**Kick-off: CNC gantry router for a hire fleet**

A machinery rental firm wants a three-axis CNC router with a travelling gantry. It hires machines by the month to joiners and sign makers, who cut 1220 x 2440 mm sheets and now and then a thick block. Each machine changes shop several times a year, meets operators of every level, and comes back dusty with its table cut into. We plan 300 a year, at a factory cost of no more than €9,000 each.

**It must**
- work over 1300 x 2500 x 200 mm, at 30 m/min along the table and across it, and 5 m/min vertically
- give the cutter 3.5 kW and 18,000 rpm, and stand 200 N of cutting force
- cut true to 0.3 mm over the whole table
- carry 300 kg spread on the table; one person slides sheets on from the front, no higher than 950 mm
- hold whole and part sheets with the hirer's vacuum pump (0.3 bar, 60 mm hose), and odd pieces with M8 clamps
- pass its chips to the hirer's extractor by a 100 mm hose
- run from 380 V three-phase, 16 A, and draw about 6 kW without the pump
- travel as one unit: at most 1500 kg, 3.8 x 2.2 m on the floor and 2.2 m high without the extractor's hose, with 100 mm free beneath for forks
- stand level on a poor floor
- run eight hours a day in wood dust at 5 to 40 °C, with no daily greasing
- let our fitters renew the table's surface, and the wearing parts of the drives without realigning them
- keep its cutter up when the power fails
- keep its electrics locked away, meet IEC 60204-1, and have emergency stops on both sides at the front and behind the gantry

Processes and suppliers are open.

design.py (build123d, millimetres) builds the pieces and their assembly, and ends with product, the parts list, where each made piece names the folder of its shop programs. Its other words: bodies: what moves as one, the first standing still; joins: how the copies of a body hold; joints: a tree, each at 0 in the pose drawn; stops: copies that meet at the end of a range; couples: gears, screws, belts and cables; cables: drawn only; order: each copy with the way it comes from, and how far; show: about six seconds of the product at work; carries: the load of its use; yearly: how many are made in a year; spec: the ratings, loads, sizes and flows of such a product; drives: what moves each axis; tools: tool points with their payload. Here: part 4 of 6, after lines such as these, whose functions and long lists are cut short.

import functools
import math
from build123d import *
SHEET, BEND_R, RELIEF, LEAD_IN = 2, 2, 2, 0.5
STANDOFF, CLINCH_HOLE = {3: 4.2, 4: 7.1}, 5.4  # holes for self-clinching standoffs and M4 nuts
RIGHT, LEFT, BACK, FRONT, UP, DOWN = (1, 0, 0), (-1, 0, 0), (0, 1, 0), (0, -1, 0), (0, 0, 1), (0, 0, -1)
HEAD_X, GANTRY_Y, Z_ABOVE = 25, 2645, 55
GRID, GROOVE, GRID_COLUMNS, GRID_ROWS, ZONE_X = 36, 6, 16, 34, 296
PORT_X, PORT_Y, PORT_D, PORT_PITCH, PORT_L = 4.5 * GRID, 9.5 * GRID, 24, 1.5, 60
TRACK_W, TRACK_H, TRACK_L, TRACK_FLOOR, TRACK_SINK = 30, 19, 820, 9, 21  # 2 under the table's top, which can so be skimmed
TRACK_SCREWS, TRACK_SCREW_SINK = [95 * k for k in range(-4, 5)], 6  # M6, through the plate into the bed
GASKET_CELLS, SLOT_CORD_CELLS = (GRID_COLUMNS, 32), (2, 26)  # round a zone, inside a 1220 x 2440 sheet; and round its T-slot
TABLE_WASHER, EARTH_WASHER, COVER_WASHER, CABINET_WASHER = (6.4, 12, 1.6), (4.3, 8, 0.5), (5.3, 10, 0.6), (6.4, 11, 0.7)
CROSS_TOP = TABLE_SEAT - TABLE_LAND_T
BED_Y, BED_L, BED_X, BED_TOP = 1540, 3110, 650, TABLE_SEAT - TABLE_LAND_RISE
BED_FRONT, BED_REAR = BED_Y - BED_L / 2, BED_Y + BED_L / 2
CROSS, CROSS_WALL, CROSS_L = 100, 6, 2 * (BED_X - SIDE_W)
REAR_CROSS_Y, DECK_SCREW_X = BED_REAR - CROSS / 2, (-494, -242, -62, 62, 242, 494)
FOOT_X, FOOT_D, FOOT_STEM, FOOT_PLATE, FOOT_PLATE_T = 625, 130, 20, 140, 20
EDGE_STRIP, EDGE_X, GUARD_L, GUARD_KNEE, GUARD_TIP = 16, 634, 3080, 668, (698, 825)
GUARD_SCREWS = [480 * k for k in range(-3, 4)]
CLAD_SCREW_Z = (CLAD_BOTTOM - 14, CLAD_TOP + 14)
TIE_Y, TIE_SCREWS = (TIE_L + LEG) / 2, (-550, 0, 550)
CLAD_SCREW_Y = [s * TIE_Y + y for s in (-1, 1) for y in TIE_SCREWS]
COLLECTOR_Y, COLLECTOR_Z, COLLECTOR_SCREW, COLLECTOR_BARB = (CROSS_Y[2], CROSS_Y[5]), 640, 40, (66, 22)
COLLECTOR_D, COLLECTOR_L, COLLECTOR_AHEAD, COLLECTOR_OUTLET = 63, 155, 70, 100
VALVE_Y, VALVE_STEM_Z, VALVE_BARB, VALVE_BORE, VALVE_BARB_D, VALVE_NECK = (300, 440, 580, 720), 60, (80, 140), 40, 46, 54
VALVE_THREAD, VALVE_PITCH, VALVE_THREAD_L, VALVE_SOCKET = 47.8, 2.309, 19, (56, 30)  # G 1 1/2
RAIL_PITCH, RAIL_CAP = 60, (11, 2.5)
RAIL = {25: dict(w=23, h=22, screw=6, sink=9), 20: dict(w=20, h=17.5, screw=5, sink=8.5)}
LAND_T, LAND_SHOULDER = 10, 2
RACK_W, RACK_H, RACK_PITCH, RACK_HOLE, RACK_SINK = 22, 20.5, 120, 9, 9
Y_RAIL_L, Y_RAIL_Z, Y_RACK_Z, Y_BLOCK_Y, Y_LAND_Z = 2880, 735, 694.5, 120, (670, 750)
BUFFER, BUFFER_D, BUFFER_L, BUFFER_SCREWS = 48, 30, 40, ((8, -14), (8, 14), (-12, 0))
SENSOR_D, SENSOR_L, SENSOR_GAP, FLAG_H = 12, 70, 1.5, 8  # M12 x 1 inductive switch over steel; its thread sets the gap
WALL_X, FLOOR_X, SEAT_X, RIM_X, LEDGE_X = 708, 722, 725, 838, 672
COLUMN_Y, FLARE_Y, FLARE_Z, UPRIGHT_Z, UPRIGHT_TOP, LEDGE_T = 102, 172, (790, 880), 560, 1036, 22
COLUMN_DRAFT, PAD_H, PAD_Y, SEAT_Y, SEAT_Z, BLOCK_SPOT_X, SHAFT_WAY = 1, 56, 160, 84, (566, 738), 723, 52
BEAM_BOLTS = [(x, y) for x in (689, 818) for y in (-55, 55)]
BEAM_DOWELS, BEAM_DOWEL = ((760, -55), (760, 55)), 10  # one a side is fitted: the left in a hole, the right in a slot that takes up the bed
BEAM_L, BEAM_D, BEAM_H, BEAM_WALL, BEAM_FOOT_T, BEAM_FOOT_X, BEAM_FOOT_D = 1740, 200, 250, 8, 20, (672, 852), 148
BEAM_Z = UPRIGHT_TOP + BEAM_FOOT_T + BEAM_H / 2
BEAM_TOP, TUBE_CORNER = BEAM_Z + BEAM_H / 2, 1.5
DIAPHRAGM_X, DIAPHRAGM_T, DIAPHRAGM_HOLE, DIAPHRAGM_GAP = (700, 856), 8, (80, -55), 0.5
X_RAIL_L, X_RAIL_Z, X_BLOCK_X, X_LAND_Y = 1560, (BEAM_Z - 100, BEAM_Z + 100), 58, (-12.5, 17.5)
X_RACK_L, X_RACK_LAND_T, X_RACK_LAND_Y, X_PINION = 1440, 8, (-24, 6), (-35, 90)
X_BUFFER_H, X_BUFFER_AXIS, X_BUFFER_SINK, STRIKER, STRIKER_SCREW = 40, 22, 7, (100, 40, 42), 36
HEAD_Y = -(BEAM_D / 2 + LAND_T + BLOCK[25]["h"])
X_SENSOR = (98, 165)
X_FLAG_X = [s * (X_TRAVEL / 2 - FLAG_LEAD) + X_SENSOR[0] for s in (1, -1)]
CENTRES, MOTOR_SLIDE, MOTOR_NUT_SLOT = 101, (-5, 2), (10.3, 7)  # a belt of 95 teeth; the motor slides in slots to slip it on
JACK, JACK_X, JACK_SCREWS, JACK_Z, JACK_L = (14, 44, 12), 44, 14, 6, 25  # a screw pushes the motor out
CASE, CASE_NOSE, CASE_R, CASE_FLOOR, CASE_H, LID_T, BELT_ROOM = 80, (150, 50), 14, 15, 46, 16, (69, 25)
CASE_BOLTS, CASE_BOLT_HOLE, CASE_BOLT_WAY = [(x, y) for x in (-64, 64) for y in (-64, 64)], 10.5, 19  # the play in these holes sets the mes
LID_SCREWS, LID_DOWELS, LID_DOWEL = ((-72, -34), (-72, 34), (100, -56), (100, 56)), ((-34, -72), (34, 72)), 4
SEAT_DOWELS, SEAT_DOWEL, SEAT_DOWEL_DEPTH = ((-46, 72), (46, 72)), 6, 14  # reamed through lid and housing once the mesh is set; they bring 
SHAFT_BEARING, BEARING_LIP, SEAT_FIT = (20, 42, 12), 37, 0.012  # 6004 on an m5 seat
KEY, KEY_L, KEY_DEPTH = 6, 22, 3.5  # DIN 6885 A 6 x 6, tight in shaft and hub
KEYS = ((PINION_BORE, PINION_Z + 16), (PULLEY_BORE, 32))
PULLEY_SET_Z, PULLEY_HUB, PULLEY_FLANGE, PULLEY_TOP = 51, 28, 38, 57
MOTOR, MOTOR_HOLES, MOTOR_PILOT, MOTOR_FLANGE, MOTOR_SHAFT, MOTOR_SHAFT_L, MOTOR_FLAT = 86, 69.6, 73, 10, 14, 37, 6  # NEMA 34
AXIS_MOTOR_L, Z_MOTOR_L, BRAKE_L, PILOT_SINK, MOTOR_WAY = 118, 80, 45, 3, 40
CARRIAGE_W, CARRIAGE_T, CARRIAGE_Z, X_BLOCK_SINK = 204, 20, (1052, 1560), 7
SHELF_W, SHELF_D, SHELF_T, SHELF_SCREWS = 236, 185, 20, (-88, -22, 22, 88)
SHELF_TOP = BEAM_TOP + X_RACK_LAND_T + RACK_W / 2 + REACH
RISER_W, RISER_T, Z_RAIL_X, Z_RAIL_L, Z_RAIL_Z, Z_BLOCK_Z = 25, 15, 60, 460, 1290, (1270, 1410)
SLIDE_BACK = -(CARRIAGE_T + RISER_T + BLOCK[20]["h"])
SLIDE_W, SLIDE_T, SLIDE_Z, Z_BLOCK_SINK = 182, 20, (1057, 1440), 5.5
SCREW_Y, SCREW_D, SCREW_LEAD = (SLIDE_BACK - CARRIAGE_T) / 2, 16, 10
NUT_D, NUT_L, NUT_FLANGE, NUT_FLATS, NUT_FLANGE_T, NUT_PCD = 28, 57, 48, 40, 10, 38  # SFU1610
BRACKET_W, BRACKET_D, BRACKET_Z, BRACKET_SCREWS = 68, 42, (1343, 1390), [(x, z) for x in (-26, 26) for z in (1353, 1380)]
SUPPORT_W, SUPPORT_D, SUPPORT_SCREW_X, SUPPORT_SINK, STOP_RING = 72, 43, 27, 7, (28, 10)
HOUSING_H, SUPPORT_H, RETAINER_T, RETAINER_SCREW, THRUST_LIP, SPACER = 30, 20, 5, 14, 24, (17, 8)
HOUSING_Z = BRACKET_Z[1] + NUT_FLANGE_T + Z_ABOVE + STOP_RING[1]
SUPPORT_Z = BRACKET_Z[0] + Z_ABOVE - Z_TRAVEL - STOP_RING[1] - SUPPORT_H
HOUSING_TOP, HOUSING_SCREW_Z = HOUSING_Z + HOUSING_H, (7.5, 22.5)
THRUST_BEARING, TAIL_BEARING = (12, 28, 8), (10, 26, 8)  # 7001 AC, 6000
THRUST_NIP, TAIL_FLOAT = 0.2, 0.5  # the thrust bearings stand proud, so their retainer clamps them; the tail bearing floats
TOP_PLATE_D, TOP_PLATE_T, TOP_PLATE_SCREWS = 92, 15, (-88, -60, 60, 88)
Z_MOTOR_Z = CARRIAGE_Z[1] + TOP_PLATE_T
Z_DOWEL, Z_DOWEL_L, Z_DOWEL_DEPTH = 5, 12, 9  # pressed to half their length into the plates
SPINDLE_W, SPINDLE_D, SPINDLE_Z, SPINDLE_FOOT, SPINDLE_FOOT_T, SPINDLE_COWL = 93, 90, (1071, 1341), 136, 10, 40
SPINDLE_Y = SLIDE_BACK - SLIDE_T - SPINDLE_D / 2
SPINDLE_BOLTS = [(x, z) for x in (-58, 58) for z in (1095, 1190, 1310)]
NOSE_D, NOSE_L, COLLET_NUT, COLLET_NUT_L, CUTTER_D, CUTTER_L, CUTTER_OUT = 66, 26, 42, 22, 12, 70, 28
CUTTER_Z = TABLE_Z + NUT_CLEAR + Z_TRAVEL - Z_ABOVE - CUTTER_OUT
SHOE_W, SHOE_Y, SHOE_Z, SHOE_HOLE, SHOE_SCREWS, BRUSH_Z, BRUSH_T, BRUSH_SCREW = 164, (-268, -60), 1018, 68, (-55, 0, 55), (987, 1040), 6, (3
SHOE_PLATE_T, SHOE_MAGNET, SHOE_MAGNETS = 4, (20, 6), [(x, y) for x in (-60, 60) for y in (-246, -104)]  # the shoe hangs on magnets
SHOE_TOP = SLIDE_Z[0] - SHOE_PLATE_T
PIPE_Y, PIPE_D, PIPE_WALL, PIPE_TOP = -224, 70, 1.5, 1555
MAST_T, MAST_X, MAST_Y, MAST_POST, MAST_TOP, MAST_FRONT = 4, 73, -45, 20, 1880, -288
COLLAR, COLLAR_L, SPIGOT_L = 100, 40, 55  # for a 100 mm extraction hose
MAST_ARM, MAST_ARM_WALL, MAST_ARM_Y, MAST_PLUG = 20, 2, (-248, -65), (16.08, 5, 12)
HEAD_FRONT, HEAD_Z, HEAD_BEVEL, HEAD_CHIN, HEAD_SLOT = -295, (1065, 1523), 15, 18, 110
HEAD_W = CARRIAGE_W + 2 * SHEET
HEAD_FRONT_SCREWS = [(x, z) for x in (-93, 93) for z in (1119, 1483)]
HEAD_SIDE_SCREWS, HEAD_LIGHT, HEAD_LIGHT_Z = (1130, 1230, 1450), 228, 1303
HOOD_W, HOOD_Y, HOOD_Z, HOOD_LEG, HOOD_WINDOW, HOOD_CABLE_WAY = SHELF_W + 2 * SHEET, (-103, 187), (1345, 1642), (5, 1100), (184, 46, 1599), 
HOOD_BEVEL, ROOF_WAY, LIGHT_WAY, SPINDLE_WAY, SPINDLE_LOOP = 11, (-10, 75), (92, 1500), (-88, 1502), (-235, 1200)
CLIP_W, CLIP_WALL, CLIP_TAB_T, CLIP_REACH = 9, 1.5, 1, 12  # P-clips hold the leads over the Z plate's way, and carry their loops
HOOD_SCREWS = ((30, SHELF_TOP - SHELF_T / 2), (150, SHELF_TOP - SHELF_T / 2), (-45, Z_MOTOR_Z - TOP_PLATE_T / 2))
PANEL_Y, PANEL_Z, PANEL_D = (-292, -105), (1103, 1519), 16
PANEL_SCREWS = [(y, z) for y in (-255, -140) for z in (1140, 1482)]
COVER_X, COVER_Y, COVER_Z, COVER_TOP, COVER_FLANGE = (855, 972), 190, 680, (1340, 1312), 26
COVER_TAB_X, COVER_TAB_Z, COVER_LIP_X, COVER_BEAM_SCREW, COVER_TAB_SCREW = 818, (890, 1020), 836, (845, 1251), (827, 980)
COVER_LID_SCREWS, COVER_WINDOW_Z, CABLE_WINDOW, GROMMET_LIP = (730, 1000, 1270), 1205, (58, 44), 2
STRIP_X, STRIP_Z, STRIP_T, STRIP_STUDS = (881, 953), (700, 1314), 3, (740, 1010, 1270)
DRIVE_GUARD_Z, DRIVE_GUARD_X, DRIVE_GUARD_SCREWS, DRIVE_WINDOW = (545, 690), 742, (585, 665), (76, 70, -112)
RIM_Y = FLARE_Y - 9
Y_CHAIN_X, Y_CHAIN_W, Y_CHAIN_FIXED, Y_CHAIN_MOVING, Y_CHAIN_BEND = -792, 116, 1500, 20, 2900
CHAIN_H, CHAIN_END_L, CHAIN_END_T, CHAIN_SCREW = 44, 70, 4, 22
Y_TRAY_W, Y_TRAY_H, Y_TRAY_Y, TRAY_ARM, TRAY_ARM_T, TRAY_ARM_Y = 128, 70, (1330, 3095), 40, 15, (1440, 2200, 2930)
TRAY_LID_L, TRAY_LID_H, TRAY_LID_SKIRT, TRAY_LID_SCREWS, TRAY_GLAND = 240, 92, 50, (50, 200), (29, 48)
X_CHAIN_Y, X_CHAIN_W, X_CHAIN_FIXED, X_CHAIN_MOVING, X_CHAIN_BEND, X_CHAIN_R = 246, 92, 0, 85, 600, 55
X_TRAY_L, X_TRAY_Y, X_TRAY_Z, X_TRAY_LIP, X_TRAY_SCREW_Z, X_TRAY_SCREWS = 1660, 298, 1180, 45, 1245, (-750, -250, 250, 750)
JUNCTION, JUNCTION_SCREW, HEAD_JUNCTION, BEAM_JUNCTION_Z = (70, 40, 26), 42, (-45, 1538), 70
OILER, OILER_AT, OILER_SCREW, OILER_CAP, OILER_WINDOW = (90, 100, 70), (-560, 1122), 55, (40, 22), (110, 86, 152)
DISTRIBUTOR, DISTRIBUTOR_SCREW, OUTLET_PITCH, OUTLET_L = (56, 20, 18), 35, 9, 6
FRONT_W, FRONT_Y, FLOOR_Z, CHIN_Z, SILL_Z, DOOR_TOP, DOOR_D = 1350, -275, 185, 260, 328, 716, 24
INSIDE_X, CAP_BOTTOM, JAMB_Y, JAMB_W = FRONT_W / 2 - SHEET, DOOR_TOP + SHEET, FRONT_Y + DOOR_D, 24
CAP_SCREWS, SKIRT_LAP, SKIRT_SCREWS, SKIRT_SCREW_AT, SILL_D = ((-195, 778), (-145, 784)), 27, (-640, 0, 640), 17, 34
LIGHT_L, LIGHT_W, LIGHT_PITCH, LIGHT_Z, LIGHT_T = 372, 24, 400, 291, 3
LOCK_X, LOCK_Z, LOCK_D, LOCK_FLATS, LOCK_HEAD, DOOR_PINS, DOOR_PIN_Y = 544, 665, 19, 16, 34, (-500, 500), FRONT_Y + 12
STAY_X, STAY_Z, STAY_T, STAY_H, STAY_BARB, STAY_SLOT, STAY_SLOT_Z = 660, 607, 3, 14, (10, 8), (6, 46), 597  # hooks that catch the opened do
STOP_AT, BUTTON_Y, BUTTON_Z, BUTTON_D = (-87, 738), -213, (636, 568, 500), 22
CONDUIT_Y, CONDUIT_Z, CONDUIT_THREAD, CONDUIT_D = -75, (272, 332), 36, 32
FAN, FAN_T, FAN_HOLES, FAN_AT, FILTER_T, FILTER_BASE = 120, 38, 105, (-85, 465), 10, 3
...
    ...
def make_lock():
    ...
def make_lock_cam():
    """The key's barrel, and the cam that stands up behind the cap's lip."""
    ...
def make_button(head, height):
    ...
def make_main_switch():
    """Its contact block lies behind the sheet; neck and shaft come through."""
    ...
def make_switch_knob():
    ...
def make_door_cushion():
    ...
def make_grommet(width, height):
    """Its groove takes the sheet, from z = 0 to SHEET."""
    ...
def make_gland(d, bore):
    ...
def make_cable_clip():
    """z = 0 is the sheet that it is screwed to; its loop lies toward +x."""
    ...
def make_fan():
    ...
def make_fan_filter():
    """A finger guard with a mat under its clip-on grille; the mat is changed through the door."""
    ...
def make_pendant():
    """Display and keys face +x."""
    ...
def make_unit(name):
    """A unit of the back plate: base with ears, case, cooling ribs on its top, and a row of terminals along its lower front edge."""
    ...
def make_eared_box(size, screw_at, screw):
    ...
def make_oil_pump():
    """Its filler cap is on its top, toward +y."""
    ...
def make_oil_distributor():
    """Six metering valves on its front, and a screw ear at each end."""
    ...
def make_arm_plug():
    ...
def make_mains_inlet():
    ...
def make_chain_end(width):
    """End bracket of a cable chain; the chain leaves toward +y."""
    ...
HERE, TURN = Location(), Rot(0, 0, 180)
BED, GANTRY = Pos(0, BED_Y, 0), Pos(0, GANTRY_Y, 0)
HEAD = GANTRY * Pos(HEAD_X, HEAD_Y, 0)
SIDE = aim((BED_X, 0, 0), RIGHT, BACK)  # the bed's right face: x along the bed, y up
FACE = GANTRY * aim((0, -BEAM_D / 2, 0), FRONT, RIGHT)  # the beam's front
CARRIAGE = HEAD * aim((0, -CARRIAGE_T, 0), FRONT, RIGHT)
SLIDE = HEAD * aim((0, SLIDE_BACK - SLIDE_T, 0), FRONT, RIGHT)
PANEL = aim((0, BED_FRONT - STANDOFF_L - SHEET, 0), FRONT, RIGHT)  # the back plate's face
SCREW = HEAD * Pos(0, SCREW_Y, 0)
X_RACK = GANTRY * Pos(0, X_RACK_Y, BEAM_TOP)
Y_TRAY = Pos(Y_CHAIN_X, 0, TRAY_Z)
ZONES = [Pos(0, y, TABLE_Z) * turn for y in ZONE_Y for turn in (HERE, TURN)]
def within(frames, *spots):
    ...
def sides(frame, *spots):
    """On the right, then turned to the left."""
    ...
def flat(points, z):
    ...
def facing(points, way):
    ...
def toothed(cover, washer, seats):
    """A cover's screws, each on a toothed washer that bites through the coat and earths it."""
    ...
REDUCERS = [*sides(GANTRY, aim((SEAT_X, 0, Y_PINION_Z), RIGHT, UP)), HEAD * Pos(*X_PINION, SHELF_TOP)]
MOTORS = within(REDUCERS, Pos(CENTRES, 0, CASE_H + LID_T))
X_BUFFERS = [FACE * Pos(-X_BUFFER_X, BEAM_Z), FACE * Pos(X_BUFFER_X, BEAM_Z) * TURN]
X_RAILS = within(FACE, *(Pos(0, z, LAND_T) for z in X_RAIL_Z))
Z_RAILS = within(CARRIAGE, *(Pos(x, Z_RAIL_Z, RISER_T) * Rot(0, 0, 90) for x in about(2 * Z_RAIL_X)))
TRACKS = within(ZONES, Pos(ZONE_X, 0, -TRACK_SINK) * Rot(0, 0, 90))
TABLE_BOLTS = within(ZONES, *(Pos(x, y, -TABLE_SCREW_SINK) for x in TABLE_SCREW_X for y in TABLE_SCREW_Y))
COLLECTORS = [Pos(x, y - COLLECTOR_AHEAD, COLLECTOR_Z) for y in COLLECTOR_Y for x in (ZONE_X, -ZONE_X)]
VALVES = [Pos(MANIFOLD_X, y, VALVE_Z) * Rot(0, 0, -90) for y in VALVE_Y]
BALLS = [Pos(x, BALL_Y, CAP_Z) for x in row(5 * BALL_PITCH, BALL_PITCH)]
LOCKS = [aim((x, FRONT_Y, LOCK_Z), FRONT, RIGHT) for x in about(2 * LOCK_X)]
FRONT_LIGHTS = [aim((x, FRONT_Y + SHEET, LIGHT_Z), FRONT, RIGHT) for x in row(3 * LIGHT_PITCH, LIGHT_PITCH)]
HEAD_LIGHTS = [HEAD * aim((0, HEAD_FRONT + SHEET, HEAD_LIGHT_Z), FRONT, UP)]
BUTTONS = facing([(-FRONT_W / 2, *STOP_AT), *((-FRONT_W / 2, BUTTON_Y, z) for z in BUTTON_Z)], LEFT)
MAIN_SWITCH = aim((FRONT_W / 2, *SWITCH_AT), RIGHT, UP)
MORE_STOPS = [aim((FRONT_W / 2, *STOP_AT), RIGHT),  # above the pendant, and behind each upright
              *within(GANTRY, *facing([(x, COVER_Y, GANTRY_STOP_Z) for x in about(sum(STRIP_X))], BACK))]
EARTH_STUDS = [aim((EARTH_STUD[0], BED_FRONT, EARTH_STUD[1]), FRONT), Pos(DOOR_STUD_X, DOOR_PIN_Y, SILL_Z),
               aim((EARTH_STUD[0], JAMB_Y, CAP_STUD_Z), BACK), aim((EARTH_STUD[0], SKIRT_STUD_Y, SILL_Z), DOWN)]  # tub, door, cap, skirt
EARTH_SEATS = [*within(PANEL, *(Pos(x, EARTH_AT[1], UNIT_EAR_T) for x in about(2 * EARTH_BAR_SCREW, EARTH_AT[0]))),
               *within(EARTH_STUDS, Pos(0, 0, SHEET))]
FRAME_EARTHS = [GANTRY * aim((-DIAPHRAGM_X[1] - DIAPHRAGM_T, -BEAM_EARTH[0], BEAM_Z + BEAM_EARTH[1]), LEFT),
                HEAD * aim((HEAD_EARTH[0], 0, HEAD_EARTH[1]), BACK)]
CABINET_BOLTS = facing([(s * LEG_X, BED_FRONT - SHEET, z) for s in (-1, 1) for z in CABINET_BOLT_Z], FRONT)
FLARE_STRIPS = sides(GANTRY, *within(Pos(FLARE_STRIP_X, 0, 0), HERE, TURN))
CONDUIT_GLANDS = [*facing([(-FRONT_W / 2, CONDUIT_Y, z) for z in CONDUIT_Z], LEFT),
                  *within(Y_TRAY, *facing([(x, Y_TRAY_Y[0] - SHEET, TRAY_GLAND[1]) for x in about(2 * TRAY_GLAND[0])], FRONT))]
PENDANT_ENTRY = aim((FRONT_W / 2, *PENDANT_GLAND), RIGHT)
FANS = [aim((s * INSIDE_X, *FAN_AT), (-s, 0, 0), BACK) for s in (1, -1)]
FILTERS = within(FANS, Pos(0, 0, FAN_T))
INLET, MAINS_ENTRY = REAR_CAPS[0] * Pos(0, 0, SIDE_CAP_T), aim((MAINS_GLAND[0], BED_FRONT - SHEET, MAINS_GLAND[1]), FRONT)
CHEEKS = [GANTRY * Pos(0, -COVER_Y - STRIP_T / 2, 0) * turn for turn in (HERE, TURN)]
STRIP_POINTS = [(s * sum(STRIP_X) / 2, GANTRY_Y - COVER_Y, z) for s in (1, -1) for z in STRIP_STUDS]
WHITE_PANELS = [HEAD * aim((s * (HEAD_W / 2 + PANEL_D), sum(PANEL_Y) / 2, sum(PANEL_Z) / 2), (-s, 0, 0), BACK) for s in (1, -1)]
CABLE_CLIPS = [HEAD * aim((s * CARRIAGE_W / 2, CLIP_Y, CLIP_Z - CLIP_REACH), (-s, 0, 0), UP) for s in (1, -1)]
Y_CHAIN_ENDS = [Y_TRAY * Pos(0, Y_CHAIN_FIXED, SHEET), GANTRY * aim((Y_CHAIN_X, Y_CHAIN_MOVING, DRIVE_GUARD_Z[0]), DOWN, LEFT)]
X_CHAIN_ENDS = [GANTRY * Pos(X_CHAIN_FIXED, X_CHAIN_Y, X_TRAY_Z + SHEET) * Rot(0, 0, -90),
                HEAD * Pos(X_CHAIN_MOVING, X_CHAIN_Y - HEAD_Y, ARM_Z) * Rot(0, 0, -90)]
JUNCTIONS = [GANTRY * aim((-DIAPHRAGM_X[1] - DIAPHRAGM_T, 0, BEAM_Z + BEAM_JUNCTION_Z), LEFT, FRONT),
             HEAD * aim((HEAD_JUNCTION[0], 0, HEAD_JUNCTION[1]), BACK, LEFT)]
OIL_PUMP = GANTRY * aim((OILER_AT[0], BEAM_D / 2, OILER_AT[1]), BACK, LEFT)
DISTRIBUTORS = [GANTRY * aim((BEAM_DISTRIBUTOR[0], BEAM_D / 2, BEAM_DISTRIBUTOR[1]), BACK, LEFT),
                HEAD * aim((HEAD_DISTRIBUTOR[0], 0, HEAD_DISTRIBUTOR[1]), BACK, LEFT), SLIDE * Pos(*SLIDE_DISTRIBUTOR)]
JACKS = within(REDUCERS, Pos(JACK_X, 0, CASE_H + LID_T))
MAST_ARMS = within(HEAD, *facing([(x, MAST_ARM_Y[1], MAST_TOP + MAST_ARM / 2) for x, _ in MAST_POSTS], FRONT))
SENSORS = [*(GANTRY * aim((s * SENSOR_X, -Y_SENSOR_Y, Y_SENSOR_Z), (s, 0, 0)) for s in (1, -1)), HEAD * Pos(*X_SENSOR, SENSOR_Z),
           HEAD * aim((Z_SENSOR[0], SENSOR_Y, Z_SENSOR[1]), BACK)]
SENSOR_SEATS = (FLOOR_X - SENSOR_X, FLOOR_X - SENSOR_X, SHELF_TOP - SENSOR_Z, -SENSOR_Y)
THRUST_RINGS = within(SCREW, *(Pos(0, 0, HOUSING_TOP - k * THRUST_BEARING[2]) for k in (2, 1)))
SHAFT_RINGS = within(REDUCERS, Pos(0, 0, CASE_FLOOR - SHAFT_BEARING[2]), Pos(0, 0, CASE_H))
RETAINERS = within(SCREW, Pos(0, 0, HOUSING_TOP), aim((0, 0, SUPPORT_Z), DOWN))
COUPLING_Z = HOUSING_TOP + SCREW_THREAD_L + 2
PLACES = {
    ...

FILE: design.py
    "Table washer": TABLE_BOLTS,
    "Table screw": within(TABLE_BOLTS, Pos(0, 0, TABLE_WASHER[2])),
    "T-slot strip": TRACKS,
    "T-slot screw": within(TRACKS, *(Pos(x, 0, TRACK_FLOOR - TRACK_SCREW_SINK) for x in TRACK_SCREWS)),
    "Vacuum port": within(ZONES, *flat(corners(2 * PORT_X, 2 * PORT_Y, ZONE_X), -GROOVE)),
    "Gasket cord": within(ZONES, Pos(0, 0, -GROOVE)),
    "Slot cord": within(ZONES, Pos(0, 0, -GROOVE)),
    "Zone collector": COLLECTORS,
    "Collector screw": within(COLLECTORS, *facing([(x, COLLECTOR_AHEAD, CROSS_TOP - CROSS - COLLECTOR_Z - 5) for x in about(2 * COLLECTOR_SCREW)],
                                                  DOWN)),
    "Zone valve": VALVES,
    "Valve handle": within(VALVES, Pos(0, 0, VALVE_STEM_Z)),
    "Side guard": sides(BED, HERE),
    "Edge strip": sides(BED, Pos(EDGE_X, 0, BED_TOP + SHEET) * Rot(0, 0, 90)),
    "Guard screw": sides(BED, *(Pos(EDGE_X, y, BED_TOP + 2 * SHEET) for y in GUARD_SCREWS)),
    "Rear deck": [HERE],
    "Deck screw": [Pos(x, REAR_CROSS_Y, BED_TOP + SHEET) for x in DECK_SCREW_X],
    "Right cladding": [HERE],
    "Left cladding": [HERE],
    "Rear cladding": within(Pos(0, BED_Y + TIE_Y, 0), HERE, TURN),
    "Cladding screw": sides(BED, *(SIDE * Pos(y, z, SHEET) for y in CLAD_SCREW_Y for z in CLAD_SCREW_Z)),
    "Y chain tray": [Y_TRAY],
    **toothed("Y tray", COVER_WASHER, within(Y_TRAY, *(Pos(0, y, SHEET) for y in TRAY_ARM_Y))),
    "Tray lid": [Y_TRAY * Pos(0, Y_TRAY_Y[0], 0)],
    "Tray lid screw": within(Y_TRAY, *(aim((s * (Y_TRAY_W / 2 + SHEET), Y_TRAY_Y[0] + y, Y_TRAY_H - 14), (s, 0, 0)) for s in (1, -1)
                                       for y in TRAY_LID_SCREWS)),
    "Y chain end": Y_CHAIN_ENDS,
    "X chain end": X_CHAIN_ENDS,
    "Chain screw": within(Y_CHAIN_ENDS + X_CHAIN_ENDS, *(Pos(x, 0, CHAIN_END_T) for x in about(2 * CHAIN_SCREW))),
    # cabinet
    "Cabinet tub": [HERE],
    "Right cabinet side": [HERE],
    "Left cabinet side": [HERE],
    "Cabinet washer": CABINET_BOLTS,
    "Cabinet bolt": within(CABINET_BOLTS, Pos(0, 0, CABINET_WASHER[2])),
    "Cap": [HERE],
    "Door cushion": [Pos(0, JAMB_Y, DOOR_TOP)],
    "Cap screw": [aim((s * FRONT_W / 2, y, z), (s, 0, 0)) for s in (1, -1) for y, z in CAP_SCREWS],
    "Ball cup": BALLS,
    "Loading ball": BALLS,
    "Ball cup screw": [Pos(x, y, z + 2) for x, y, z in BALL_SCREW_POINTS],
    "Skirt": [HERE],
    "Skirt screw": facing(SKIRT_SCREW_POINTS, CHIN_OUT),
    "Front light bar": FRONT_LIGHTS,
    "Front diffuser": FRONT_LIGHTS,
    "Door pin": [Pos(x, DOOR_PIN_Y, SILL_Z) for x in DOOR_PINS],
    "Door": [HERE],
    "Door stay": [Pos(x, 0, 0) for x in (STAY_X, -STAY_X)],
    "Lock": LOCKS,
    "Lock nut": within(LOCKS, aim((0, 0, -SHEET), DOWN)),
    "Lock cam": LOCKS,
    "Stop button": BUTTONS[:1] + MORE_STOPS,
    "Push button": BUTTONS[1:3],
    "Light button": BUTTONS[3:],
    "Main switch": [MAIN_SWITCH],
    "Button nut": [*within(BUTTONS, aim((0, 0, -SHEET), DOWN)), MAIN_SWITCH, *within(MORE_STOPS, aim((0, 0, -SHEET), DOWN))],
    "Switch knob": [MAIN_SWITCH],
    "Conduit gland": CONDUIT_GLANDS,
    "Conduit nut": within(CONDUIT_GLANDS, aim((0, 0, -SHEET), DOWN)),
    "Cable gland": [PENDANT_ENTRY, HEAD * aim((SPINDLE_WAY[0], 0, SPINDLE_WAY[1]), BACK)],
    "Gland nut": within(PENDANT_ENTRY, aim((0, 0, -SHEET), DOWN)),
    "Fan": FANS,
    "Fan filter": FILTERS,
    "Fan screw": within(FILTERS, *flat(corners(FAN_HOLES, FAN_HOLES), FILTER_BASE)),
    "Pendant": [Pos(FRONT_W / 2, *PENDANT_AT)],
    "Pendant magnet": within(Pos(FRONT_W / 2, *PENDANT_AT), *facing([(0, 0, z) for z in PENDANT_MAGNET_Z], RIGHT)),
    "Mains inlet": [INLET],
    "Inlet screw": within(INLET, *flat(corners(MAINS_SCREWS, MAINS_SCREWS), MAINS_FLANGE_T)),
    "Mains gland": [MAINS_ENTRY],
    "Mains gland nut": within(MAINS_ENTRY, aim((0, 0, -SHEET), DOWN)),
    "Earth stud": EARTH_STUDS,
    "Earth washer": EARTH_SEATS,
    "Earth screw": within(EARTH_SEATS[:2], Pos(0, 0, EARTH_WASHER[2])),
    "Earth nut": within(EARTH_SEATS[2:], Pos(0, 0, EARTH_WASHER[2])),
    "Back plate standoff": facing([(x, BED_FRONT, z) for x, z in BACK_PLATE_SCREWS], FRONT),
    "Back plate": [PANEL],
    "Back plate screw": within(PANEL, *flat(BACK_PLATE_SCREWS, 0)),
    **{name: within(PANEL, *flat(spots, 0)) for name, (*_, spots) in UNITS.items()},
    "Earth bar": [PANEL * Pos(*EARTH_AT)],
    "Unit screw": within(PANEL, *flat(UNIT_SCREW_POINTS, UNIT_EAR_T)),
    "Board standoff": within(PANEL, *flat(BOARD_POINTS, -SHEET)),
    "Relay board": [PANEL * Pos(*BOARD_AT, BOARD_POST - SHEET)],
    "Board screw": within(PANEL, *flat(BOARD_POINTS, BOARD_POST - SHEET + BOARD_T)),
    # gantry
    "Y block": sides(GANTRY, *(SIDE * Pos(y, Y_RAIL_Z, LAND_T) for y in about(2 * Y_BLOCK_Y))),
    "Upright": sides(GANTRY, HERE),
    "Y block screw": sides(GANTRY, *facing([(BLOCK_SPOT_X, y, z) for y, z in Y_BLOCK_SCREWS], RIGHT)),
    "Beam dowel": [frame * Pos(*spot, UPRIGHT_TOP - 16) for frame, spot in zip(sides(GANTRY, HERE), BEAM_DOWELS[::-1])],

    "Beam": [GANTRY * Pos(0, 0, BEAM_Z)],
    "Diaphragm": sides(GANTRY, *(aim((x, 0, BEAM_Z), RIGHT, BACK) for x in DIAPHRAGM_X)),
    "Beam foot": sides(GANTRY, Pos(0, 0, UPRIGHT_TOP)),
    "Beam bolt": sides(GANTRY, *facing([(x, y, UPRIGHT_TOP - LEDGE_T) for x, y in BEAM_BOLTS], DOWN)),
    "X rail land": [FACE * Pos(0, X_RAIL_Z[0]), FACE * Pos(0, X_RAIL_Z[1]) * TURN],
    "X rack land": [X_RACK],
    "X rail": X_RAILS,
    "X rail screw": within(X_RAILS, *(Pos(x, 0, RAIL[25]["h"] - RAIL[25]["sink"]) for x in row(X_RAIL_L, RAIL_PITCH))),
    "X rail cap": within(X_RAILS, *(Pos(x, 0, RAIL[25]["h"] - RAIL_CAP[1]) for x in row(X_RAIL_L, RAIL_PITCH))),
    "X rack": [X_RACK * Pos(0, 0, X_RACK_LAND_T)],
    "X rack screw": within(X_RACK, *(Pos(x, -RACK_HOLE, X_RACK_LAND_T + RACK_W - RACK_SINK) for x in row(X_RACK_L, RACK_PITCH))),
    "X buffer block": X_BUFFERS,
    "X buffer screw": within(X_BUFFERS, *flat(BUFFER_SCREWS, X_BUFFER_H - X_BUFFER_SINK)),
    "X buffer": within(X_BUFFERS, aim((BUFFER / 2, 0, X_BUFFER_AXIS), RIGHT)),
    "X flag screw": [GANTRY * Pos(x, HEAD_Y + X_SENSOR[1], BEAM_TOP) for x in X_FLAG_X],
    "Flare strip": FLARE_STRIPS,
    "Flare screw": within(FLARE_STRIPS, *(aim(point + out * SHEET, out) for point, out in FLARE_POINTS)),
    "Right cheek": sides(GANTRY, HERE),
    "Left cheek": sides(GANTRY, HERE),
    **toothed("Cheek", COVER_WASHER,
              sides(GANTRY, *(aim((x, s * (BEAM_D / 2 + SHEET), z), (0, s, 0)) for s in (-1, 1) for x, z in (COVER_BEAM_SCREW, COVER_TAB_SCREW)))),
    "White strip": CHEEKS,
    "Strip stud": [aim((x, y - STRIP_T, z), BACK) for x, y, z in STRIP_POINTS],
    "Strip nut": [aim((x, y + SHEET, z), BACK) for x, y, z in STRIP_POINTS],
    "Cover lid": sides(GANTRY, HERE),
    **toothed("Cover lid", EARTH_WASHER,
              sides(GANTRY, *facing([(COVER_X[1], y, z) for y in about(2 * (COVER_Y - COVER_FLANGE + 10)) for z in COVER_LID_SCREWS], RIGHT))),
    "Drive guard": sides(GANTRY, HERE),
    **toothed("Drive guard", COVER_WASHER,
              sides(GANTRY, *facing([(RIM_X + SHEET, y, z) for y in about(2 * RIM_Y) for z in DRIVE_GUARD_SCREWS], RIGHT))),
    "Wide grommet": [GANTRY * Pos(Y_CHAIN_X, DRIVE_WINDOW[2], DRIVE_GUARD_Z[0])],
    "X chain tray": [GANTRY],
    **toothed("X tray", COVER_WASHER, within(GANTRY, *facing([(x, BEAM_D / 2 + SHEET, X_TRAY_SCREW_Z) for x in X_TRAY_SCREWS], BACK))),
    "Oil pump": [OIL_PUMP],
    "Oil pump screw": within(OIL_PUMP, *(Pos(x, 0, UNIT_EAR_T) for x in about(2 * OILER_SCREW))),
    "Oil distributor": DISTRIBUTORS,
    "Distributor screw": within(DISTRIBUTORS, *(Pos(x, 0, UNIT_EAR_T) for x in about(2 * DISTRIBUTOR_SCREW))),
    **toothed("Frame earth", COVER_WASHER, FRAME_EARTHS),
    "Junction box": JUNCTIONS,
    "Junction screw": within(JUNCTIONS, *(Pos(x, 0, UNIT_EAR_T) for x in about(2 * JUNCTION_SCREW))),
    "Grommet": [GANTRY * aim((-sum(STRIP_X) / 2, COVER_Y - SHEET, COVER_WINDOW_Z), BACK, RIGHT),
                HEAD * aim((HOOD_CABLE_WAY[0], HOOD_Y[1] - SHEET, HOOD_CABLE_WAY[1]), BACK, RIGHT), HEAD * Pos(*ROOF_WAY, HOOD_Z[1] - SHEET)],
    "Home switch": SENSORS,
    "Switch nut": [sensor * Pos(0, 0, seat) for sensor, seat in zip(SENSORS, SENSOR_SEATS)],
    # reducers: right Y, left Y, X
    **{name: REDUCERS for name in ("Reducer housing", "Pinion shaft", "Pinion", "Large pulley", "Belt")},
    "Reducer lid": within(REDUCERS, Pos(0, 0, CASE_H)),
    "Lid screw": within(REDUCERS, *flat(LID_SCREWS, CASE_H + LID_T)),
    "Lid dowel": within(REDUCERS, *flat(LID_DOWELS, CASE_H - 10)),
    "Seat dowel": within(REDUCERS, *flat(SEAT_DOWELS, -SEAT_DOWEL_DEPTH)),
    "Reducer washer": within(REDUCERS, *flat(CASE_BOLTS, CASE_H)),
    "Reducer bolt": within(REDUCERS, *flat(CASE_BOLTS, CASE_H + 1.6)),
    "Jack block": JACKS,
    "Jack block screw": within(JACKS, *(Pos(0, y, JACK[2]) for y in about(2 * JACK_SCREWS))),
    "Jack screw": within(JACKS, aim((CENTRES - MOTOR / 2 - JACK_L - JACK_X, 0, JACK_Z), LEFT)),
    "Shaft bearing outer": SHAFT_RINGS,
    "Shaft bearing inner": SHAFT_RINGS,
    "Key": within(REDUCERS, *(Pos(d / 2 - KEY_DEPTH, 0, z) for d, z in KEYS)),
    "Small pulley": within(REDUCERS, Pos(CENTRES, 0, 0)),
    "Pulley set screw": within(REDUCERS, aim((CENTRES + MOTOR_FLAT + 8, 0, PULLEY_SET_Z), RIGHT)),
    "Axis motor": [motor * Rot(0, 0, angle) for motor, angle in zip(MOTORS, (0, 0, 180))],
    "Axis rotor": MOTORS,
    "Motor screw": within(REDUCERS, *flat(MOTOR_SCREWS, CASE_H + LID_T + MOTOR_FLANGE)),
    "Motor nut": within(REDUCERS, *(aim((x, y, CASE_H + MOTOR_NUT_SLOT[1]), DOWN, RIGHT) for x, y in MOTOR_SCREWS)),
    # carriage
    "X block": within(X_RAILS, *(Pos(HEAD_X + x, 0, 0) for x in about(2 * X_BLOCK_X))),
    "Carriage plate": [HEAD],
    "Carriage dowel": [*within(CARRIAGE, *flat(CARRIAGE_DOWELS, -Z_DOWEL_L / 2)), *within(HEAD, *flat(TOP_PLATE_DOWELS, CARRIAGE_Z[1] - Z_DOWEL_L / 2))],
    "X block screw": within(CARRIAGE, *flat(X_BLOCK_SCREWS, -X_BLOCK_SINK)),
    "Striker": [HEAD * aim((0, 0, BEAM_Z), BACK, RIGHT)],
    "Striker screw": within(HEAD, *facing([(x, STRIKER[2] - 12, BEAM_Z) for x in about(2 * STRIKER_SCREW)], BACK)),
    "Shelf": [HEAD * Pos(0, 0, SHELF_TOP)],
    "Shelf screw": within(CARRIAGE, *(Pos(x, SHELF_TOP - SHELF_T / 2, -9) for x in SHELF_SCREWS)),
    "Riser": within(Z_RAILS, Pos(0, 0, -RISER_T)),
    "Z rail": Z_RAILS,
    "Z rail screw": within(CARRIAGE, *flat(Z_RAIL_SCREWS, RISER_T + RAIL[20]["h"] - RAIL[20]["sink"])),
    "Thrust housing": [SCREW * Pos(0, 0, HOUSING_Z)],
    "Tail support": [SCREW * Pos(0, 0, SUPPORT_Z)],
    "Support screw": within(CARRIAGE, *flat(SUPPORT_SCREWS, SUPPORT_D - SUPPORT_SINK)),
    "Thrust bearing outer": THRUST_RINGS,
    "Thrust bearing inner": THRUST_RINGS,
    "Tail bearing outer": [SCREW * Pos(0, 0, SUPPORT_Z + TAIL_FLOAT)],
    "Tail bearing inner": [SCREW * Pos(0, 0, SUPPORT_Z + TAIL_FLOAT)],
    "Retainer": RETAINERS,
    "Retainer screw": within(RETAINERS, *flat(RETAINER_SCREWS, RETAINER_T)),
    "Bearing spacer": [SCREW * Pos(0, 0, HOUSING_TOP)],
    "Screw locknut": [SCREW * Pos(0, 0, HOUSING_TOP + SPACER[1])],
    "Stop ring": within(SCREW, Pos(0, 0, HOUSING_Z - STOP_RING[1]), Pos(0, 0, SUPPORT_Z + SUPPORT_H)),
    "Ball screw": [SCREW],
    "Coupling": [SCREW * Pos(0, 0, COUPLING_Z)],
    "Z motor plate": [HEAD * Pos(0, 0, Z_MOTOR_Z)],
    "Z motor plate screw": within(HEAD, *(Pos(x, -CARRIAGE_T / 2, Z_MOTOR_Z - 6.5) for x in TOP_PLATE_SCREWS)),
    "Hose post": within(HEAD, *flat(MAST_POSTS, Z_MOTOR_Z)),
    "Post screw": within(HEAD, *facing([(x, y, CARRIAGE_Z[1]) for x, y in MAST_POSTS], DOWN)),
    "Z motor screw": within(SCREW, *flat(corners(MOTOR_HOLES, MOTOR_HOLES), Z_MOTOR_Z + MOTOR_FLANGE)),
    "Z motor": [SCREW * Pos(0, 0, Z_MOTOR_Z) * Rot(0, 0, 90)],
    "Z rotor": [SCREW * Pos(0, 0, Z_MOTOR_Z)],
    "Right head side": [HEAD],
    "Left head side": [HEAD],
    **toothed("Head side", COVER_WASHER,
              within(HEAD, *(aim((s * HEAD_W / 2, -CARRIAGE_T / 2, z), (s, 0, 0)) for s in (1, -1) for z in HEAD_SIDE_SCREWS))),
    "White panel": WHITE_PANELS,
    "Panel standoff": within(WHITE_PANELS, *(Pos(y - sum(PANEL_Y) / 2, z - sum(PANEL_Z) / 2, 0) for y, z in PANEL_SCREWS)),
    "Panel screw": within(WHITE_PANELS, *(Pos(y - sum(PANEL_Y) / 2, z - sum(PANEL_Z) / 2, PANEL_D + SHEET) for y, z in PANEL_SCREWS)),
    "Cable clip": CABLE_CLIPS,
    "Cable clip screw": within(CABLE_CLIPS, Pos(0, 0, CLIP_TAB_T)),
    "Head front": [HEAD],
    **toothed("Head front", EARTH_WASHER, within(HEAD, *facing([(x, HEAD_FRONT, z) for x, z in HEAD_FRONT_SCREWS], FRONT))),
    "Head light bar": HEAD_LIGHTS,
    "Head diffuser": HEAD_LIGHTS,
    "Hood": [HEAD],
    "Hood side": within(HEAD, Pos(SHELF_W / 2, 0, 0), Pos(-HOOD_W / 2, 0, 0)),
    **toothed("Hood", COVER_WASHER, within(HEAD, *(aim((s * HOOD_W / 2, y, z), (s, 0, 0)) for s in (1, -1) for y, z in HOOD_SCREWS))),
    "Chain arm": [HEAD],
    "Chain arm screw": within(HEAD, *facing([(x, y + MAST_T, z) for x, y, z in ARM_SCREW_POINTS], BACK)),
    "Hose bracket": [HEAD],
    "Bracket arm": MAST_ARMS,
    "Arm plug": within(MAST_ARMS, Pos(0, 0, MAST_ARM_Y[1] - MAST_ARM_Y[0]), aim((0, 0, 0), DOWN)),
    "Hose bracket screw": within(HEAD, *flat(MAST_POSTS, MAST_TOP)),
    "Hose collar": [HEAD * Pos(0, PIPE_Y, MAST_TOP)],
    "Hose spigot": [HEAD * aim((0, PIPE_Y, MAST_TOP - MAST_T), DOWN)],
    "Collar clip": [HEAD * Pos(0, PIPE_Y, MAST_TOP + 16)],
    "Hose clip": within(HEAD, Pos(0, PIPE_Y, MAST_TOP - SPIGOT_L + 4), Pos(0, PIPE_Y, PIPE_TOP - 20)),
    # Z slide
    "Z block": within(Z_RAILS, *(Pos(z - Z_RAIL_Z, 0, 0) for z in Z_BLOCK_Z)),
    "Z plate": [HEAD],
    "Slide dowel": [*within(HEAD, *facing([(x, SLIDE_BACK - Z_DOWEL_L / 2, z) for x, z in BRACKET_DOWELS + BLOCK_PINS], BACK)),
                    *within(SLIDE, *flat(SPINDLE_PINS, -Z_DOWEL_L / 2))],
    "Z block screw": within(SLIDE, *flat(Z_BLOCK_SCREWS, -Z_BLOCK_SINK)),
    "Nut bracket": [SCREW * Pos(0, 0, BRACKET_Z[1])],
    "Nut bracket screw": within(SLIDE, *flat(BRACKET_SCREWS, -6.5)),
    "Ball nut": [SCREW * Pos(0, 0, BRACKET_Z[1])],
    "Ball nut screw": within(SCREW, *flat(NUT_SCREWS, BRACKET_Z[1] + NUT_FLANGE_T)),
    "Spindle": [HEAD * Pos(0, SPINDLE_Y, SPINDLE_Z[0])],
    "Spindle bolt": within(SLIDE, *flat(SPINDLE_BOLTS, SPINDLE_FOOT_T)),
    **{name: [HEAD * Pos(0, SPINDLE_Y, CUTTER_Z + CUTTER_OUT)] for name in ("Spindle shaft", "Collet", "Collet nut")},
    "Cutter": [HEAD * Pos(0, SPINDLE_Y, CUTTER_Z)],
    "Shoe plate": [HEAD],
    "Shoe magnet": within(HEAD, *flat(SHOE_MAGNETS, SHOE_TOP)),
    "Shoe screw": within(HEAD, *facing(SHOE_SCREW_POINTS, DOWN)),
    "Dust shoe": [HEAD],
    "Dust pipe": [HEAD * Pos(0, PIPE_Y, SLIDE_Z[0])],
    "Brush": [HEAD],
    "Brush screw": within(HEAD, *(aim(Vector(point) - Vector(way) * SHEET, -Vector(way)) for point, way in BRUSH_POINTS)),
    "Brush nut": within(HEAD, *(aim(Vector(point) + Vector(way) * BRUSH_T, way) for point, way in BRUSH_POINTS)),
}


def behind(screw, grip, start=0, stop=None):
    """The far face of the sheet that these screws go into, after they have passed through grip."""
    return within(PLACES[screw][start:stop], aim((0, 0, -grip - SHEET), DOWN))


CLINCHED = {  # the sheets that carry clinch nuts
    "Y chain tray-1": behind("Tray lid screw", SHEET) + behind("Chain screw", CHAIN_END_T, 0, 2),
    "Cabinet tub-1": behind("Skirt screw", SHEET) + behind("Ball cup screw", 2 + SHEET),
    "Right cabinet side-1": behind("Fan screw", FILTER_BASE + FAN_T, 0, 4),
    "Left cabinet side-1": behind("Fan screw", FILTER_BASE + FAN_T, 4),
    "Cap-1": behind("Cap screw", SHEET),
    "Skirt-1": behind("Door pin", 0),
    "Back plate-1": behind("Unit screw", UNIT_EAR_T) + behind("Earth screw", UNIT_EAR_T + EARTH_WASHER[2]),
    **{cheek: behind("Cover lid washer", SHEET, 3 * k, 3 * k + 3)
       for k, cheek in enumerate(("Right cheek-1", "Left cheek-2", "Right cheek-2", "Left cheek-1"))},
    "Drive guard-2": behind("Chain screw", CHAIN_END_T, 2, 4),
    "X chain tray-1": behind("Chain screw", CHAIN_END_T, 4, 6),
    "Left head side-1": behind("Head front washer", SHEET, 0, 2) + behind("Cable clip screw", CLIP_TAB_T, 1),
    "Right head side-1": behind("Head front washer", SHEET, 2) + behind("Cable clip screw", CLIP_TAB_T, 0, 1),
}
PLACES["Clinch nut"] = [place for places in CLINCHED.values() for place in places]

# Set screws, and all screws on the gantry and the head, take medium threadlocker; threads that go through the table take sealant.
SCREWS = {name: size for size, names in {
    "ISO4762 M4x6": ["Door pin"],
    "ISO4762 M4x12": ["Retainer screw"],
    "ISO4762 M4x45": ["Fan screw"],
    "ISO4762 M5x20": ["Z block screw", "Ball nut screw"],
    "ISO4762 M5x25": ["Lid screw", "Jack block screw", "Jack screw"],
    "ISO4762 M5x35": ["Z rail screw"],
    "ISO4762 M6x12": ["Collector screw", "Cabinet bolt"],
    "ISO4762 M6x16": ["Chain arm screw", "Shoe screw", "T-slot screw"],
    "ISO4762 M6x20": ["Y rail screw", "X rail screw", "Y rack screw", "X rack screw", "Table screw", "X block screw", "Z motor screw",
                      "Z motor plate screw"],
    "ISO4762 M6x25": ["Nut bracket screw", "Motor screw"],
    "ISO4762 M6x30": ["Y block screw"],
    "ISO4762 M6x40": ["X buffer screw", "Striker screw"],
    "ISO4762 M6x50": ["Y buffer screw", "Support screw"],
    "ISO4762 M8x12": ["Y flag screw", "X flag screw"],
    "ISO4762 M8x20": ["Hose bracket screw"],
    "ISO4762 M8x25": ["Shelf screw", "Spindle bolt"],
    "ISO4762 M8x30": ["Post screw"],
    "ISO4762 M8x60": ["Reducer bolt"],
    "ISO4762 M12x40": ["Beam bolt"],
    "ISO7380 M3x6": ["Board screw"],
    "ISO7380 M4x8": ["Tray lid screw", "Earth screw", "Cap screw", "Skirt screw", "Inlet screw", "Unit screw", "Cover lid screw", "Head front screw",
                     "Back plate screw", "Junction screw", "Panel screw", "Distributor screw", "Cable clip screw"],
    "ISO7380 M4x10": ["Chain screw", "Ball cup screw"],
    "ISO7380 M4x16": ["Brush screw"],
    "ISO7380 M5x10": ["Cladding screw", "Y tray screw", "Drive guard screw", "X tray screw", "Oil pump screw", "Head side screw", "Hood screw",
                      "Frame earth screw"],
    "ISO7380 M5x12": ["Guard screw", "Cheek screw", "Flare screw"],
    "ISO7380 M6x10": ["Deck screw"],
    "ISO4026 M6x8": ["Pulley set screw"],
}.items() for name in names}


def put(name, piece=None):
    """All copies of a piece; a screw is drawn from its size."""
    return [place * (piece or make_screw(SCREWS[name])) for place in PLACES[name]]


if __name__ == "__main__":
    assembly = Compound(children=[
        *put("Side member", make_side_member()),  # Side member
        *put("Inlet cap", make_inlet_cap()),  # Inlet cap
        *put("Side member cap", make_side_member_cap()),  # Side member cap
        *put("Cross member", make_cross_member()),  # Cross member
        *put("Rear cross member", make_rear_cross_member()),  # Rear cross member
        *put("Table land", make_table_land()),  # Table land
        *put("Slot land", make_slot_land()),  # Slot land
        *put("Front leg", make_front_leg()),  # Front leg
        *put("Leg", make_leg()),  # Leg
        *put("Foot plate", make_foot_plate()),  # Foot plate
        *put("Cross tie", make_cross_tie()),  # Cross tie
        *put("Long tie", make_long_tie()),  # Long tie
        *put("Manifold", make_manifold()),  # Manifold
        *put("Vacuum inlet", make_vacuum_inlet()),  # Vacuum inlet
        *put("Valve socket", make_ring(VALVE_THREAD, *VALVE_SOCKET)),  # Valve socket
        *put("Tray arm", make_tray_arm()),  # Tray arm
        *put("Y land", make_y_land()),  # Y land
        *put("Foot", make_foot()),  # Foot
        *put("Foot nut", make_nut(FOOT_STEM, 30, 18)),  # Foot nut
        *put("Y rail", make_rail(25, Y_RAIL_L)),  # Y rail
        *put("Y rail screw"),  # Y rail screw
        *put("Y rail cap", make_pin(*RAIL_CAP)),  # Y rail cap
        *put("Y rack", make_rack(Y_RAIL_L)),  # Y rack
        *put("Y rack screw"),  # Y rack screw
        *put("Y buffer block", make_y_buffer_block()),  # Y buffer block
        *put("Y buffer screw"),  # Y buffer screw
        *put("Y buffer", make_buffer()),  # Y buffer
        *put("Y flag screw"),  # Y flag screw
        *put("Vacuum plate", make_vacuum_plate()),  # Vacuum plate
        *put("Table washer", make_ring(*TABLE_WASHER)),  # Table washer
        *put("Table screw"),  # Table screw
        *put("T-slot strip", make_t_slot_strip()),  # T-slot strip
        *put("T-slot screw"),  # T-slot screw
        *put("Vacuum port", make_port()),  # Vacuum port
        *put("Gasket cord", make_cord(GASKET_CELLS)),  # Gasket cord
        *put("Slot cord", make_cord(SLOT_CORD_CELLS)),  # Slot cord
        *put("Zone collector", make_collector()),  # Zone collector
        *put("Collector screw"),  # Collector screw
        *put("Zone valve", make_valve()),  # Zone valve
        *put("Valve handle", make_valve_handle()),  # Valve handle
        *put("Side guard", make_side_guard()),  # Side guard
        *put("Edge strip", make_edge_strip()),  # Edge strip
        *put("Guard screw"),  # Guard screw
        *put("Rear deck", make_rear_deck()),  # Rear deck
        *put("Deck screw"),  # Deck screw
        *put("Right cladding", make_right_cladding()),  # Right cladding
        *put("Left cladding", make_left_cladding()),  # Left cladding
        *put("Rear cladding", make_rear_cladding()),  # Rear cladding
        *put("Cladding screw"),  # Cladding screw
        *put("Y chain tray", make_y_chain_tray()),  # Y chain tray
        *put("Y tray washer", make_ring(*COVER_WASHER)),  # Y tray washer
        *put("Y tray screw"),  # Y tray screw
        *put("Tray lid", make_tray_lid()),  # Tray lid
        *put("Tray lid screw"),  # Tray lid screw
        *put("Y chain end", make_chain_end(Y_CHAIN_W)),  # Y chain end
        *put("X chain end", make_chain_end(X_CHAIN_W)),  # X chain end
        *put("Chain screw"),  # Chain screw
        *put("Cabinet tub", make_cabinet_tub()),  # Cabinet tub
        *put("Right cabinet side", make_right_cabinet_side()),  # Right cabinet side
        *put("Left cabinet side", make_left_cabinet_side()),  # Left cabinet side
        *put("Cabinet washer", make_ring(*CABINET_WASHER)),  # Cabinet washer
        *put("Cabinet bolt"),  # Cabinet bolt
        *put("Cap", make_cap()),  # Cap
        *put("Door cushion", make_door_cushion()),  # Door cushion
        *put("Cap screw"),  # Cap screw
        *put("Ball cup", make_ball_cup()),  # Ball cup
        *put("Loading ball", make_loading_ball()),  # Loading ball
        *put("Ball cup screw"),  # Ball cup screw
        *put("Skirt", make_skirt()),  # Skirt
        *put("Skirt screw"),  # Skirt screw
        *put("Front light bar", make_light_bar(LIGHT_L)),  # Front light bar
        *put("Front diffuser", make_front_diffuser()),  # Front diffuser
        *put("Door pin"),  # Door pin
        *put("Door", make_door()),  # Door
        *put("Door stay", make_door_stay()),  # Door stay
        *put("Lock", make_lock()),  # Lock
        *put("Lock nut", make_nut(LOCK_D, 24, 4)),  # Lock nut
        *put("Lock cam", make_lock_cam()),  # Lock cam
        *put("Stop button", make_button(40, 36)),  # Stop button
        *put("Push button", make_button(23, 12)),  # Push button
        *put("Light button", make_button(23, 12)),  # Light button
        *put("Main switch", make_main_switch()),  # Main switch
        *put("Button nut", make_nut(BUTTON_D, 28, 5)),  # Button nut
        *put("Switch knob", make_switch_knob()),  # Switch knob
        *put("Conduit gland", make_gland(CONDUIT_THREAD, CONDUIT_D)),  # Conduit gland
        *put("Conduit nut", make_nut(CONDUIT_THREAD, 44, 6)),  # Conduit nut
        *put("Cable gland", make_gland(GLAND_THREAD, CABLE_D)),  # Cable gland
        *put("Gland nut", make_nut(GLAND_THREAD, 20, 5)),  # Gland nut
        *put("Fan", make_fan()),  # Fan
        *put("Fan filter", make_fan_filter()),  # Fan filter
        *put("Fan screw"),  # Fan screw
        *put("Pendant", make_pendant()),  # Pendant
        *put("Pendant magnet", make_pin(*PENDANT_MAGNET)),  # Pendant magnet
        *put("Mains inlet", make_mains_inlet()),  # Mains inlet
        *put("Inlet screw"),  # Inlet screw
        *put("Mains gland", make_gland(MAINS_THREAD, MAINS_D)),  # Mains gland
        *put("Mains gland nut", make_nut(MAINS_THREAD, 32, 6)),  # Mains gland nut
        *put("Earth stud", make_pin(4, 12)),  # Earth stud
        *put("Earth washer", make_ring(*EARTH_WASHER)),  # Earth washer
        *put("Earth screw"),  # Earth screw
        *put("Earth nut", make_nut(4, 7, 3.2)),  # Earth nut
        *put("Back plate standoff", make_ring(4, STANDOFF[4], STANDOFF_L)),  # Back plate standoff
        *put("Back plate", make_back_plate()),  # Back plate
        *put("Back plate screw"),  # Back plate screw
        *put("Stepper driver", make_unit("Stepper driver")),  # Stepper driver
        *put("Inverter", make_unit("Inverter")),  # Inverter
        *put("Transformer", make_unit("Transformer")),  # Transformer
        *put("Transformer breaker", make_unit("Transformer breaker")),  # Transformer breaker
        *put("Inrush limiter", make_unit("Inrush limiter")),  # Inrush limiter
        *put("Contactor", make_unit("Contactor")),  # Contactor
        *put("Mains filter", make_unit("Mains filter")),  # Mains filter
        *put("Breaker", make_unit("Breaker")),  # Breaker
        *put("Motion controller", make_unit("Motion controller")),  # Motion controller
        *put("Power supply", make_unit("Power supply")),  # Power supply
        *put("Driver fuses", make_unit("Driver fuses")),  # Driver fuses
        *put("Safety relay", make_unit("Safety relay")),  # Safety relay
        *put("Braking resistor", make_unit("Braking resistor")),  # Braking resistor
        *put("Earth bar", make_eared_box(EARTH_BAR, EARTH_BAR_SCREW, 4)),  # Earth bar
        *put("Unit screw"),  # Unit screw
        *put("Board standoff", make_ring(3, STANDOFF[3], BOARD_POST)),  # Board standoff
        *put("Relay board", make_relay_board()),  # Relay board
        *put("Board screw"),  # Board screw
        *put("Y block", make_guide_block(25)),  # Y block
        *put("Upright", make_upright()),  # Upright
        *put("Y block screw"),  # Y block screw
        *put("Beam dowel", make_pin(BEAM_DOWEL, 30)),  # Beam dowel
        *put("Beam", make_beam()),  # Beam
        *put("Diaphragm", make_diaphragm()),  # Diaphragm
        *put("Beam foot", make_beam_foot()),  # Beam foot
        *put("Beam bolt"),  # Beam bolt
        *put("X rail land", make_x_rail_land()),  # X rail land
        *put("X rack land", make_x_rack_land()),  # X rack land
        *put("X rail", make_rail(25, X_RAIL_L)),  # X rail
        *put("X rail screw"),  # X rail screw
        *put("X rail cap", make_pin(*RAIL_CAP)),  # X rail cap
        *put("X rack", make_rack(X_RACK_L)),  # X rack
        *put("X rack screw"),  # X rack screw
        *put("X buffer block", make_x_buffer_block()),  # X buffer block
        *put("X buffer screw"),  # X buffer screw
        *put("X buffer", make_buffer()),  # X buffer
        *put("X flag screw"),  # X flag screw
        *put("Flare strip", make_flare_strip()),  # Flare strip
        *put("Flare screw"),  # Flare screw

        *put("Right cheek", make_right_cheek()),  # Right cheek
        *put("Left cheek", make_left_cheek()),  # Left cheek
        *put("Cheek washer", make_ring(*COVER_WASHER)),  # Cheek washer
        *put("Cheek screw"),  # Cheek screw
        *put("White strip", make_white_strip()),  # White strip
        *put("Strip stud", make_pin(4, 12)),  # Strip stud
        *put("Strip nut", make_nut(4, 7, 3.2)),  # Strip nut
        *put("Cover lid", make_cover_lid()),  # Cover lid
        *put("Cover lid washer", make_ring(*EARTH_WASHER)),  # Cover lid washer
        *put("Cover lid screw"),  # Cover lid screw
        *put("Drive guard", make_drive_guard()),  # Drive guard
        *put("Drive guard washer", make_ring(*COVER_WASHER)),  # Drive guard washer
        *put("Drive guard screw"),  # Drive guard screw
        *put("Wide grommet", make_grommet(*DRIVE_WINDOW[:2])),  # Wide grommet
        *put("X chain tray", make_x_chain_tray()),  # X chain tray
        *put("X tray washer", make_ring(*COVER_WASHER)),  # X tray washer
        *put("X tray screw"),  # X tray screw
        *put("Oil pump", make_oil_pump()),  # Oil pump
        *put("Oil pump screw"),  # Oil pump screw
        *put("Oil distributor", make_oil_distributor()),  # Oil distributor
        *put("Distributor screw"),  # Distributor screw
        *put("Frame earth washer", make_ring(*COVER_WASHER)),  # Frame earth washer
        *put("Frame earth screw"),  # Frame earth screw
        *put("Junction box", make_eared_box(JUNCTION, JUNCTION_SCREW, 4)),  # Junction box
        *put("Junction screw"),  # Junction screw
        *put("Grommet", make_grommet(*CABLE_WINDOW)),  # Grommet
        *put("Home switch", make_pin(SENSOR_D, SENSOR_L)),  # Home switch
        *put("Switch nut", make_nut(SENSOR_D, 17, 4)),  # Switch nut
        *put("Reducer housing", make_reducer_housing()),  # Reducer housing
        *put("Pinion shaft", make_pinion_shaft()),  # Pinion shaft
        *put("Pinion", make_pinion()),  # Pinion
        *put("Large pulley", make_large_pulley()),  # Large pulley
        *put("Belt", make_belt()),  # Belt
        *put("Reducer lid", make_reducer_lid()),  # Reducer lid
        *put("Lid screw"),  # Lid screw
        *put("Lid dowel", make_pin(LID_DOWEL, 20)),  # Lid dowel
        *put("Seat dowel", make_pin(SEAT_DOWEL, 30)),  # Seat dowel
        *put("Reducer washer", make_ring(8.4, 16, 1.6)),  # Reducer washer
        *put("Reducer bolt"),  # Reducer bolt
        *put("Jack block", make_jack_block()),  # Jack block
        *put("Jack block screw"),  # Jack block screw
        *put("Jack screw"),  # Jack screw
        *put("Shaft bearing outer", make_outer_ring(SHAFT_BEARING)),  # Shaft bearing outer
        *put("Shaft bearing inner", make_inner_ring(SHAFT_BEARING)),  # Shaft bearing inner
        *put("Key", make_key()),  # Key
        *put("Small pulley", make_small_pulley()),  # Small pulley
        *put("Pulley set screw"),  # Pulley set screw
        *put("Axis motor", make_motor(AXIS_MOTOR_L)),  # Axis motor
        *put("Axis rotor", make_rotor(AXIS_MOTOR_L)),  # Axis rotor
        *put("Motor screw"),  # Motor screw
        *put("Motor nut", make_nut(6, 10, 5.2)),  # Motor nut
        *put("X block", make_guide_block(25)),  # X block
        *put("Carriage plate", make_carriage_plate()),  # Carriage plate
        *put("Carriage dowel", make_pin(Z_DOWEL, Z_DOWEL_L)),  # Carriage dowel
        *put("X block screw"),  # X block screw
        *put("Striker", make_striker()),  # Striker
        *put("Striker screw"),  # Striker screw
        *put("Shelf", make_shelf()),  # Shelf
        *put("Shelf screw"),  # Shelf screw
        *put("Riser", make_riser()),  # Riser
        *put("Z rail", make_rail(20, Z_RAIL_L)),  # Z rail
        *put("Z rail screw"),  # Z rail screw
        *put("Thrust housing", make_thrust_housing()),  # Thrust housing
        *put("Tail support", make_tail_support()),  # Tail support
        *put("Support screw"),  # Support screw
        *put("Thrust bearing outer", make_outer_ring(THRUST_BEARING)),  # Thrust bearing outer
        *put("Thrust bearing inner", make_inner_ring(THRUST_BEARING)),  # Thrust bearing inner
        *put("Tail bearing outer", make_outer_ring(TAIL_BEARING)),  # Tail bearing outer
        *put("Tail bearing inner", make_inner_ring(TAIL_BEARING)),  # Tail bearing inner
        *put("Retainer", make_retainer()),  # Retainer
        *put("Retainer screw"),  # Retainer screw
        *put("Bearing spacer", make_bearing_spacer()),  # Bearing spacer
        *put("Screw locknut", make_nut(THRUST_BEARING[0], 19, 7)),  # Screw locknut
        *put("Stop ring", make_ring(SCREW_D + 1, *STOP_RING)),  # Stop ring
        *put("Ball screw", make_ball_screw()),  # Ball screw
        *put("Coupling", make_coupling()),  # Coupling
        *put("Z motor plate", make_z_motor_plate()),  # Z motor plate
        *put("Z motor plate screw"),  # Z motor plate screw
        *put("Hose post", make_hose_post()),  # Hose post
        *put("Post screw"),  # Post screw
        *put("Z motor screw"),  # Z motor screw
        *put("Z motor", make_motor(Z_MOTOR_L, BRAKE_L)),  # Z motor
        *put("Z rotor", make_rotor(Z_MOTOR_L)),  # Z rotor
        *put("Right head side", make_right_head_side()),  # Right head side
        *put("Left head side", make_left_head_side()),  # Left head side
        *put("Head side washer", make_ring(*COVER_WASHER)),  # Head side washer
        *put("Head side screw"),  # Head side screw
        *put("White panel", make_white_panel()),  # White panel
        *put("Panel standoff", make_ring(4, STANDOFF[4], PANEL_D)),  # Panel standoff
        *put("Panel screw"),  # Panel screw
        *put("Cable clip", make_cable_clip()),  # Cable clip
        *put("Cable clip screw"),  # Cable clip screw
        *put("Head front", make_head_front()),  # Head front
        *put("Head front washer", make_ring(*EARTH_WASHER)),  # Head front washer
        *put("Head front screw"),  # Head front screw
        *put("Head light bar", make_light_bar(HEAD_LIGHT)),  # Head light bar
        *put("Head diffuser", make_head_diffuser()),  # Head diffuser
        *put("Hood", make_hood()),  # Hood
        *put("Hood side", make_hood_side()),  # Hood side
        *put("Hood washer", make_ring(*COVER_WASHER)),  # Hood washer
        *put("Hood screw"),  # Hood screw
        *put("Chain arm", make_chain_arm()),  # Chain arm
        *put("Chain arm screw"),  # Chain arm screw
        *put("Hose bracket", make_hose_bracket()),  # Hose bracket
        *put("Bracket arm", make_bracket_arm()),  # Bracket arm
        *put("Arm plug", make_arm_plug()),  # Arm plug
        *put("Hose bracket screw"),  # Hose bracket screw
        *put("Hose collar", make_hose_collar()),  # Hose collar
        *put("Hose spigot", make_hose_spigot()),  # Hose spigot
        *put("Collar clip", make_hose_clip(COLLAR)),  # Collar clip
        *put("Hose clip", make_hose_clip(PIPE_D)),  # Hose clip
        *put("Z block", make_guide_block(20)),  # Z block
        *put("Z plate", make_z_plate()),  # Z plate
        *put("Slide dowel", make_pin(Z_DOWEL, Z_DOWEL_L)),  # Slide dowel
        *put("Z block screw"),  # Z block screw
        *put("Nut bracket", make_nut_bracket()),  # Nut bracket
        *put("Nut bracket screw"),  # Nut bracket screw
        *put("Ball nut", make_ball_nut()),  # Ball nut
        *put("Ball nut screw"),  # Ball nut screw
        *put("Spindle", make_spindle()),  # Spindle
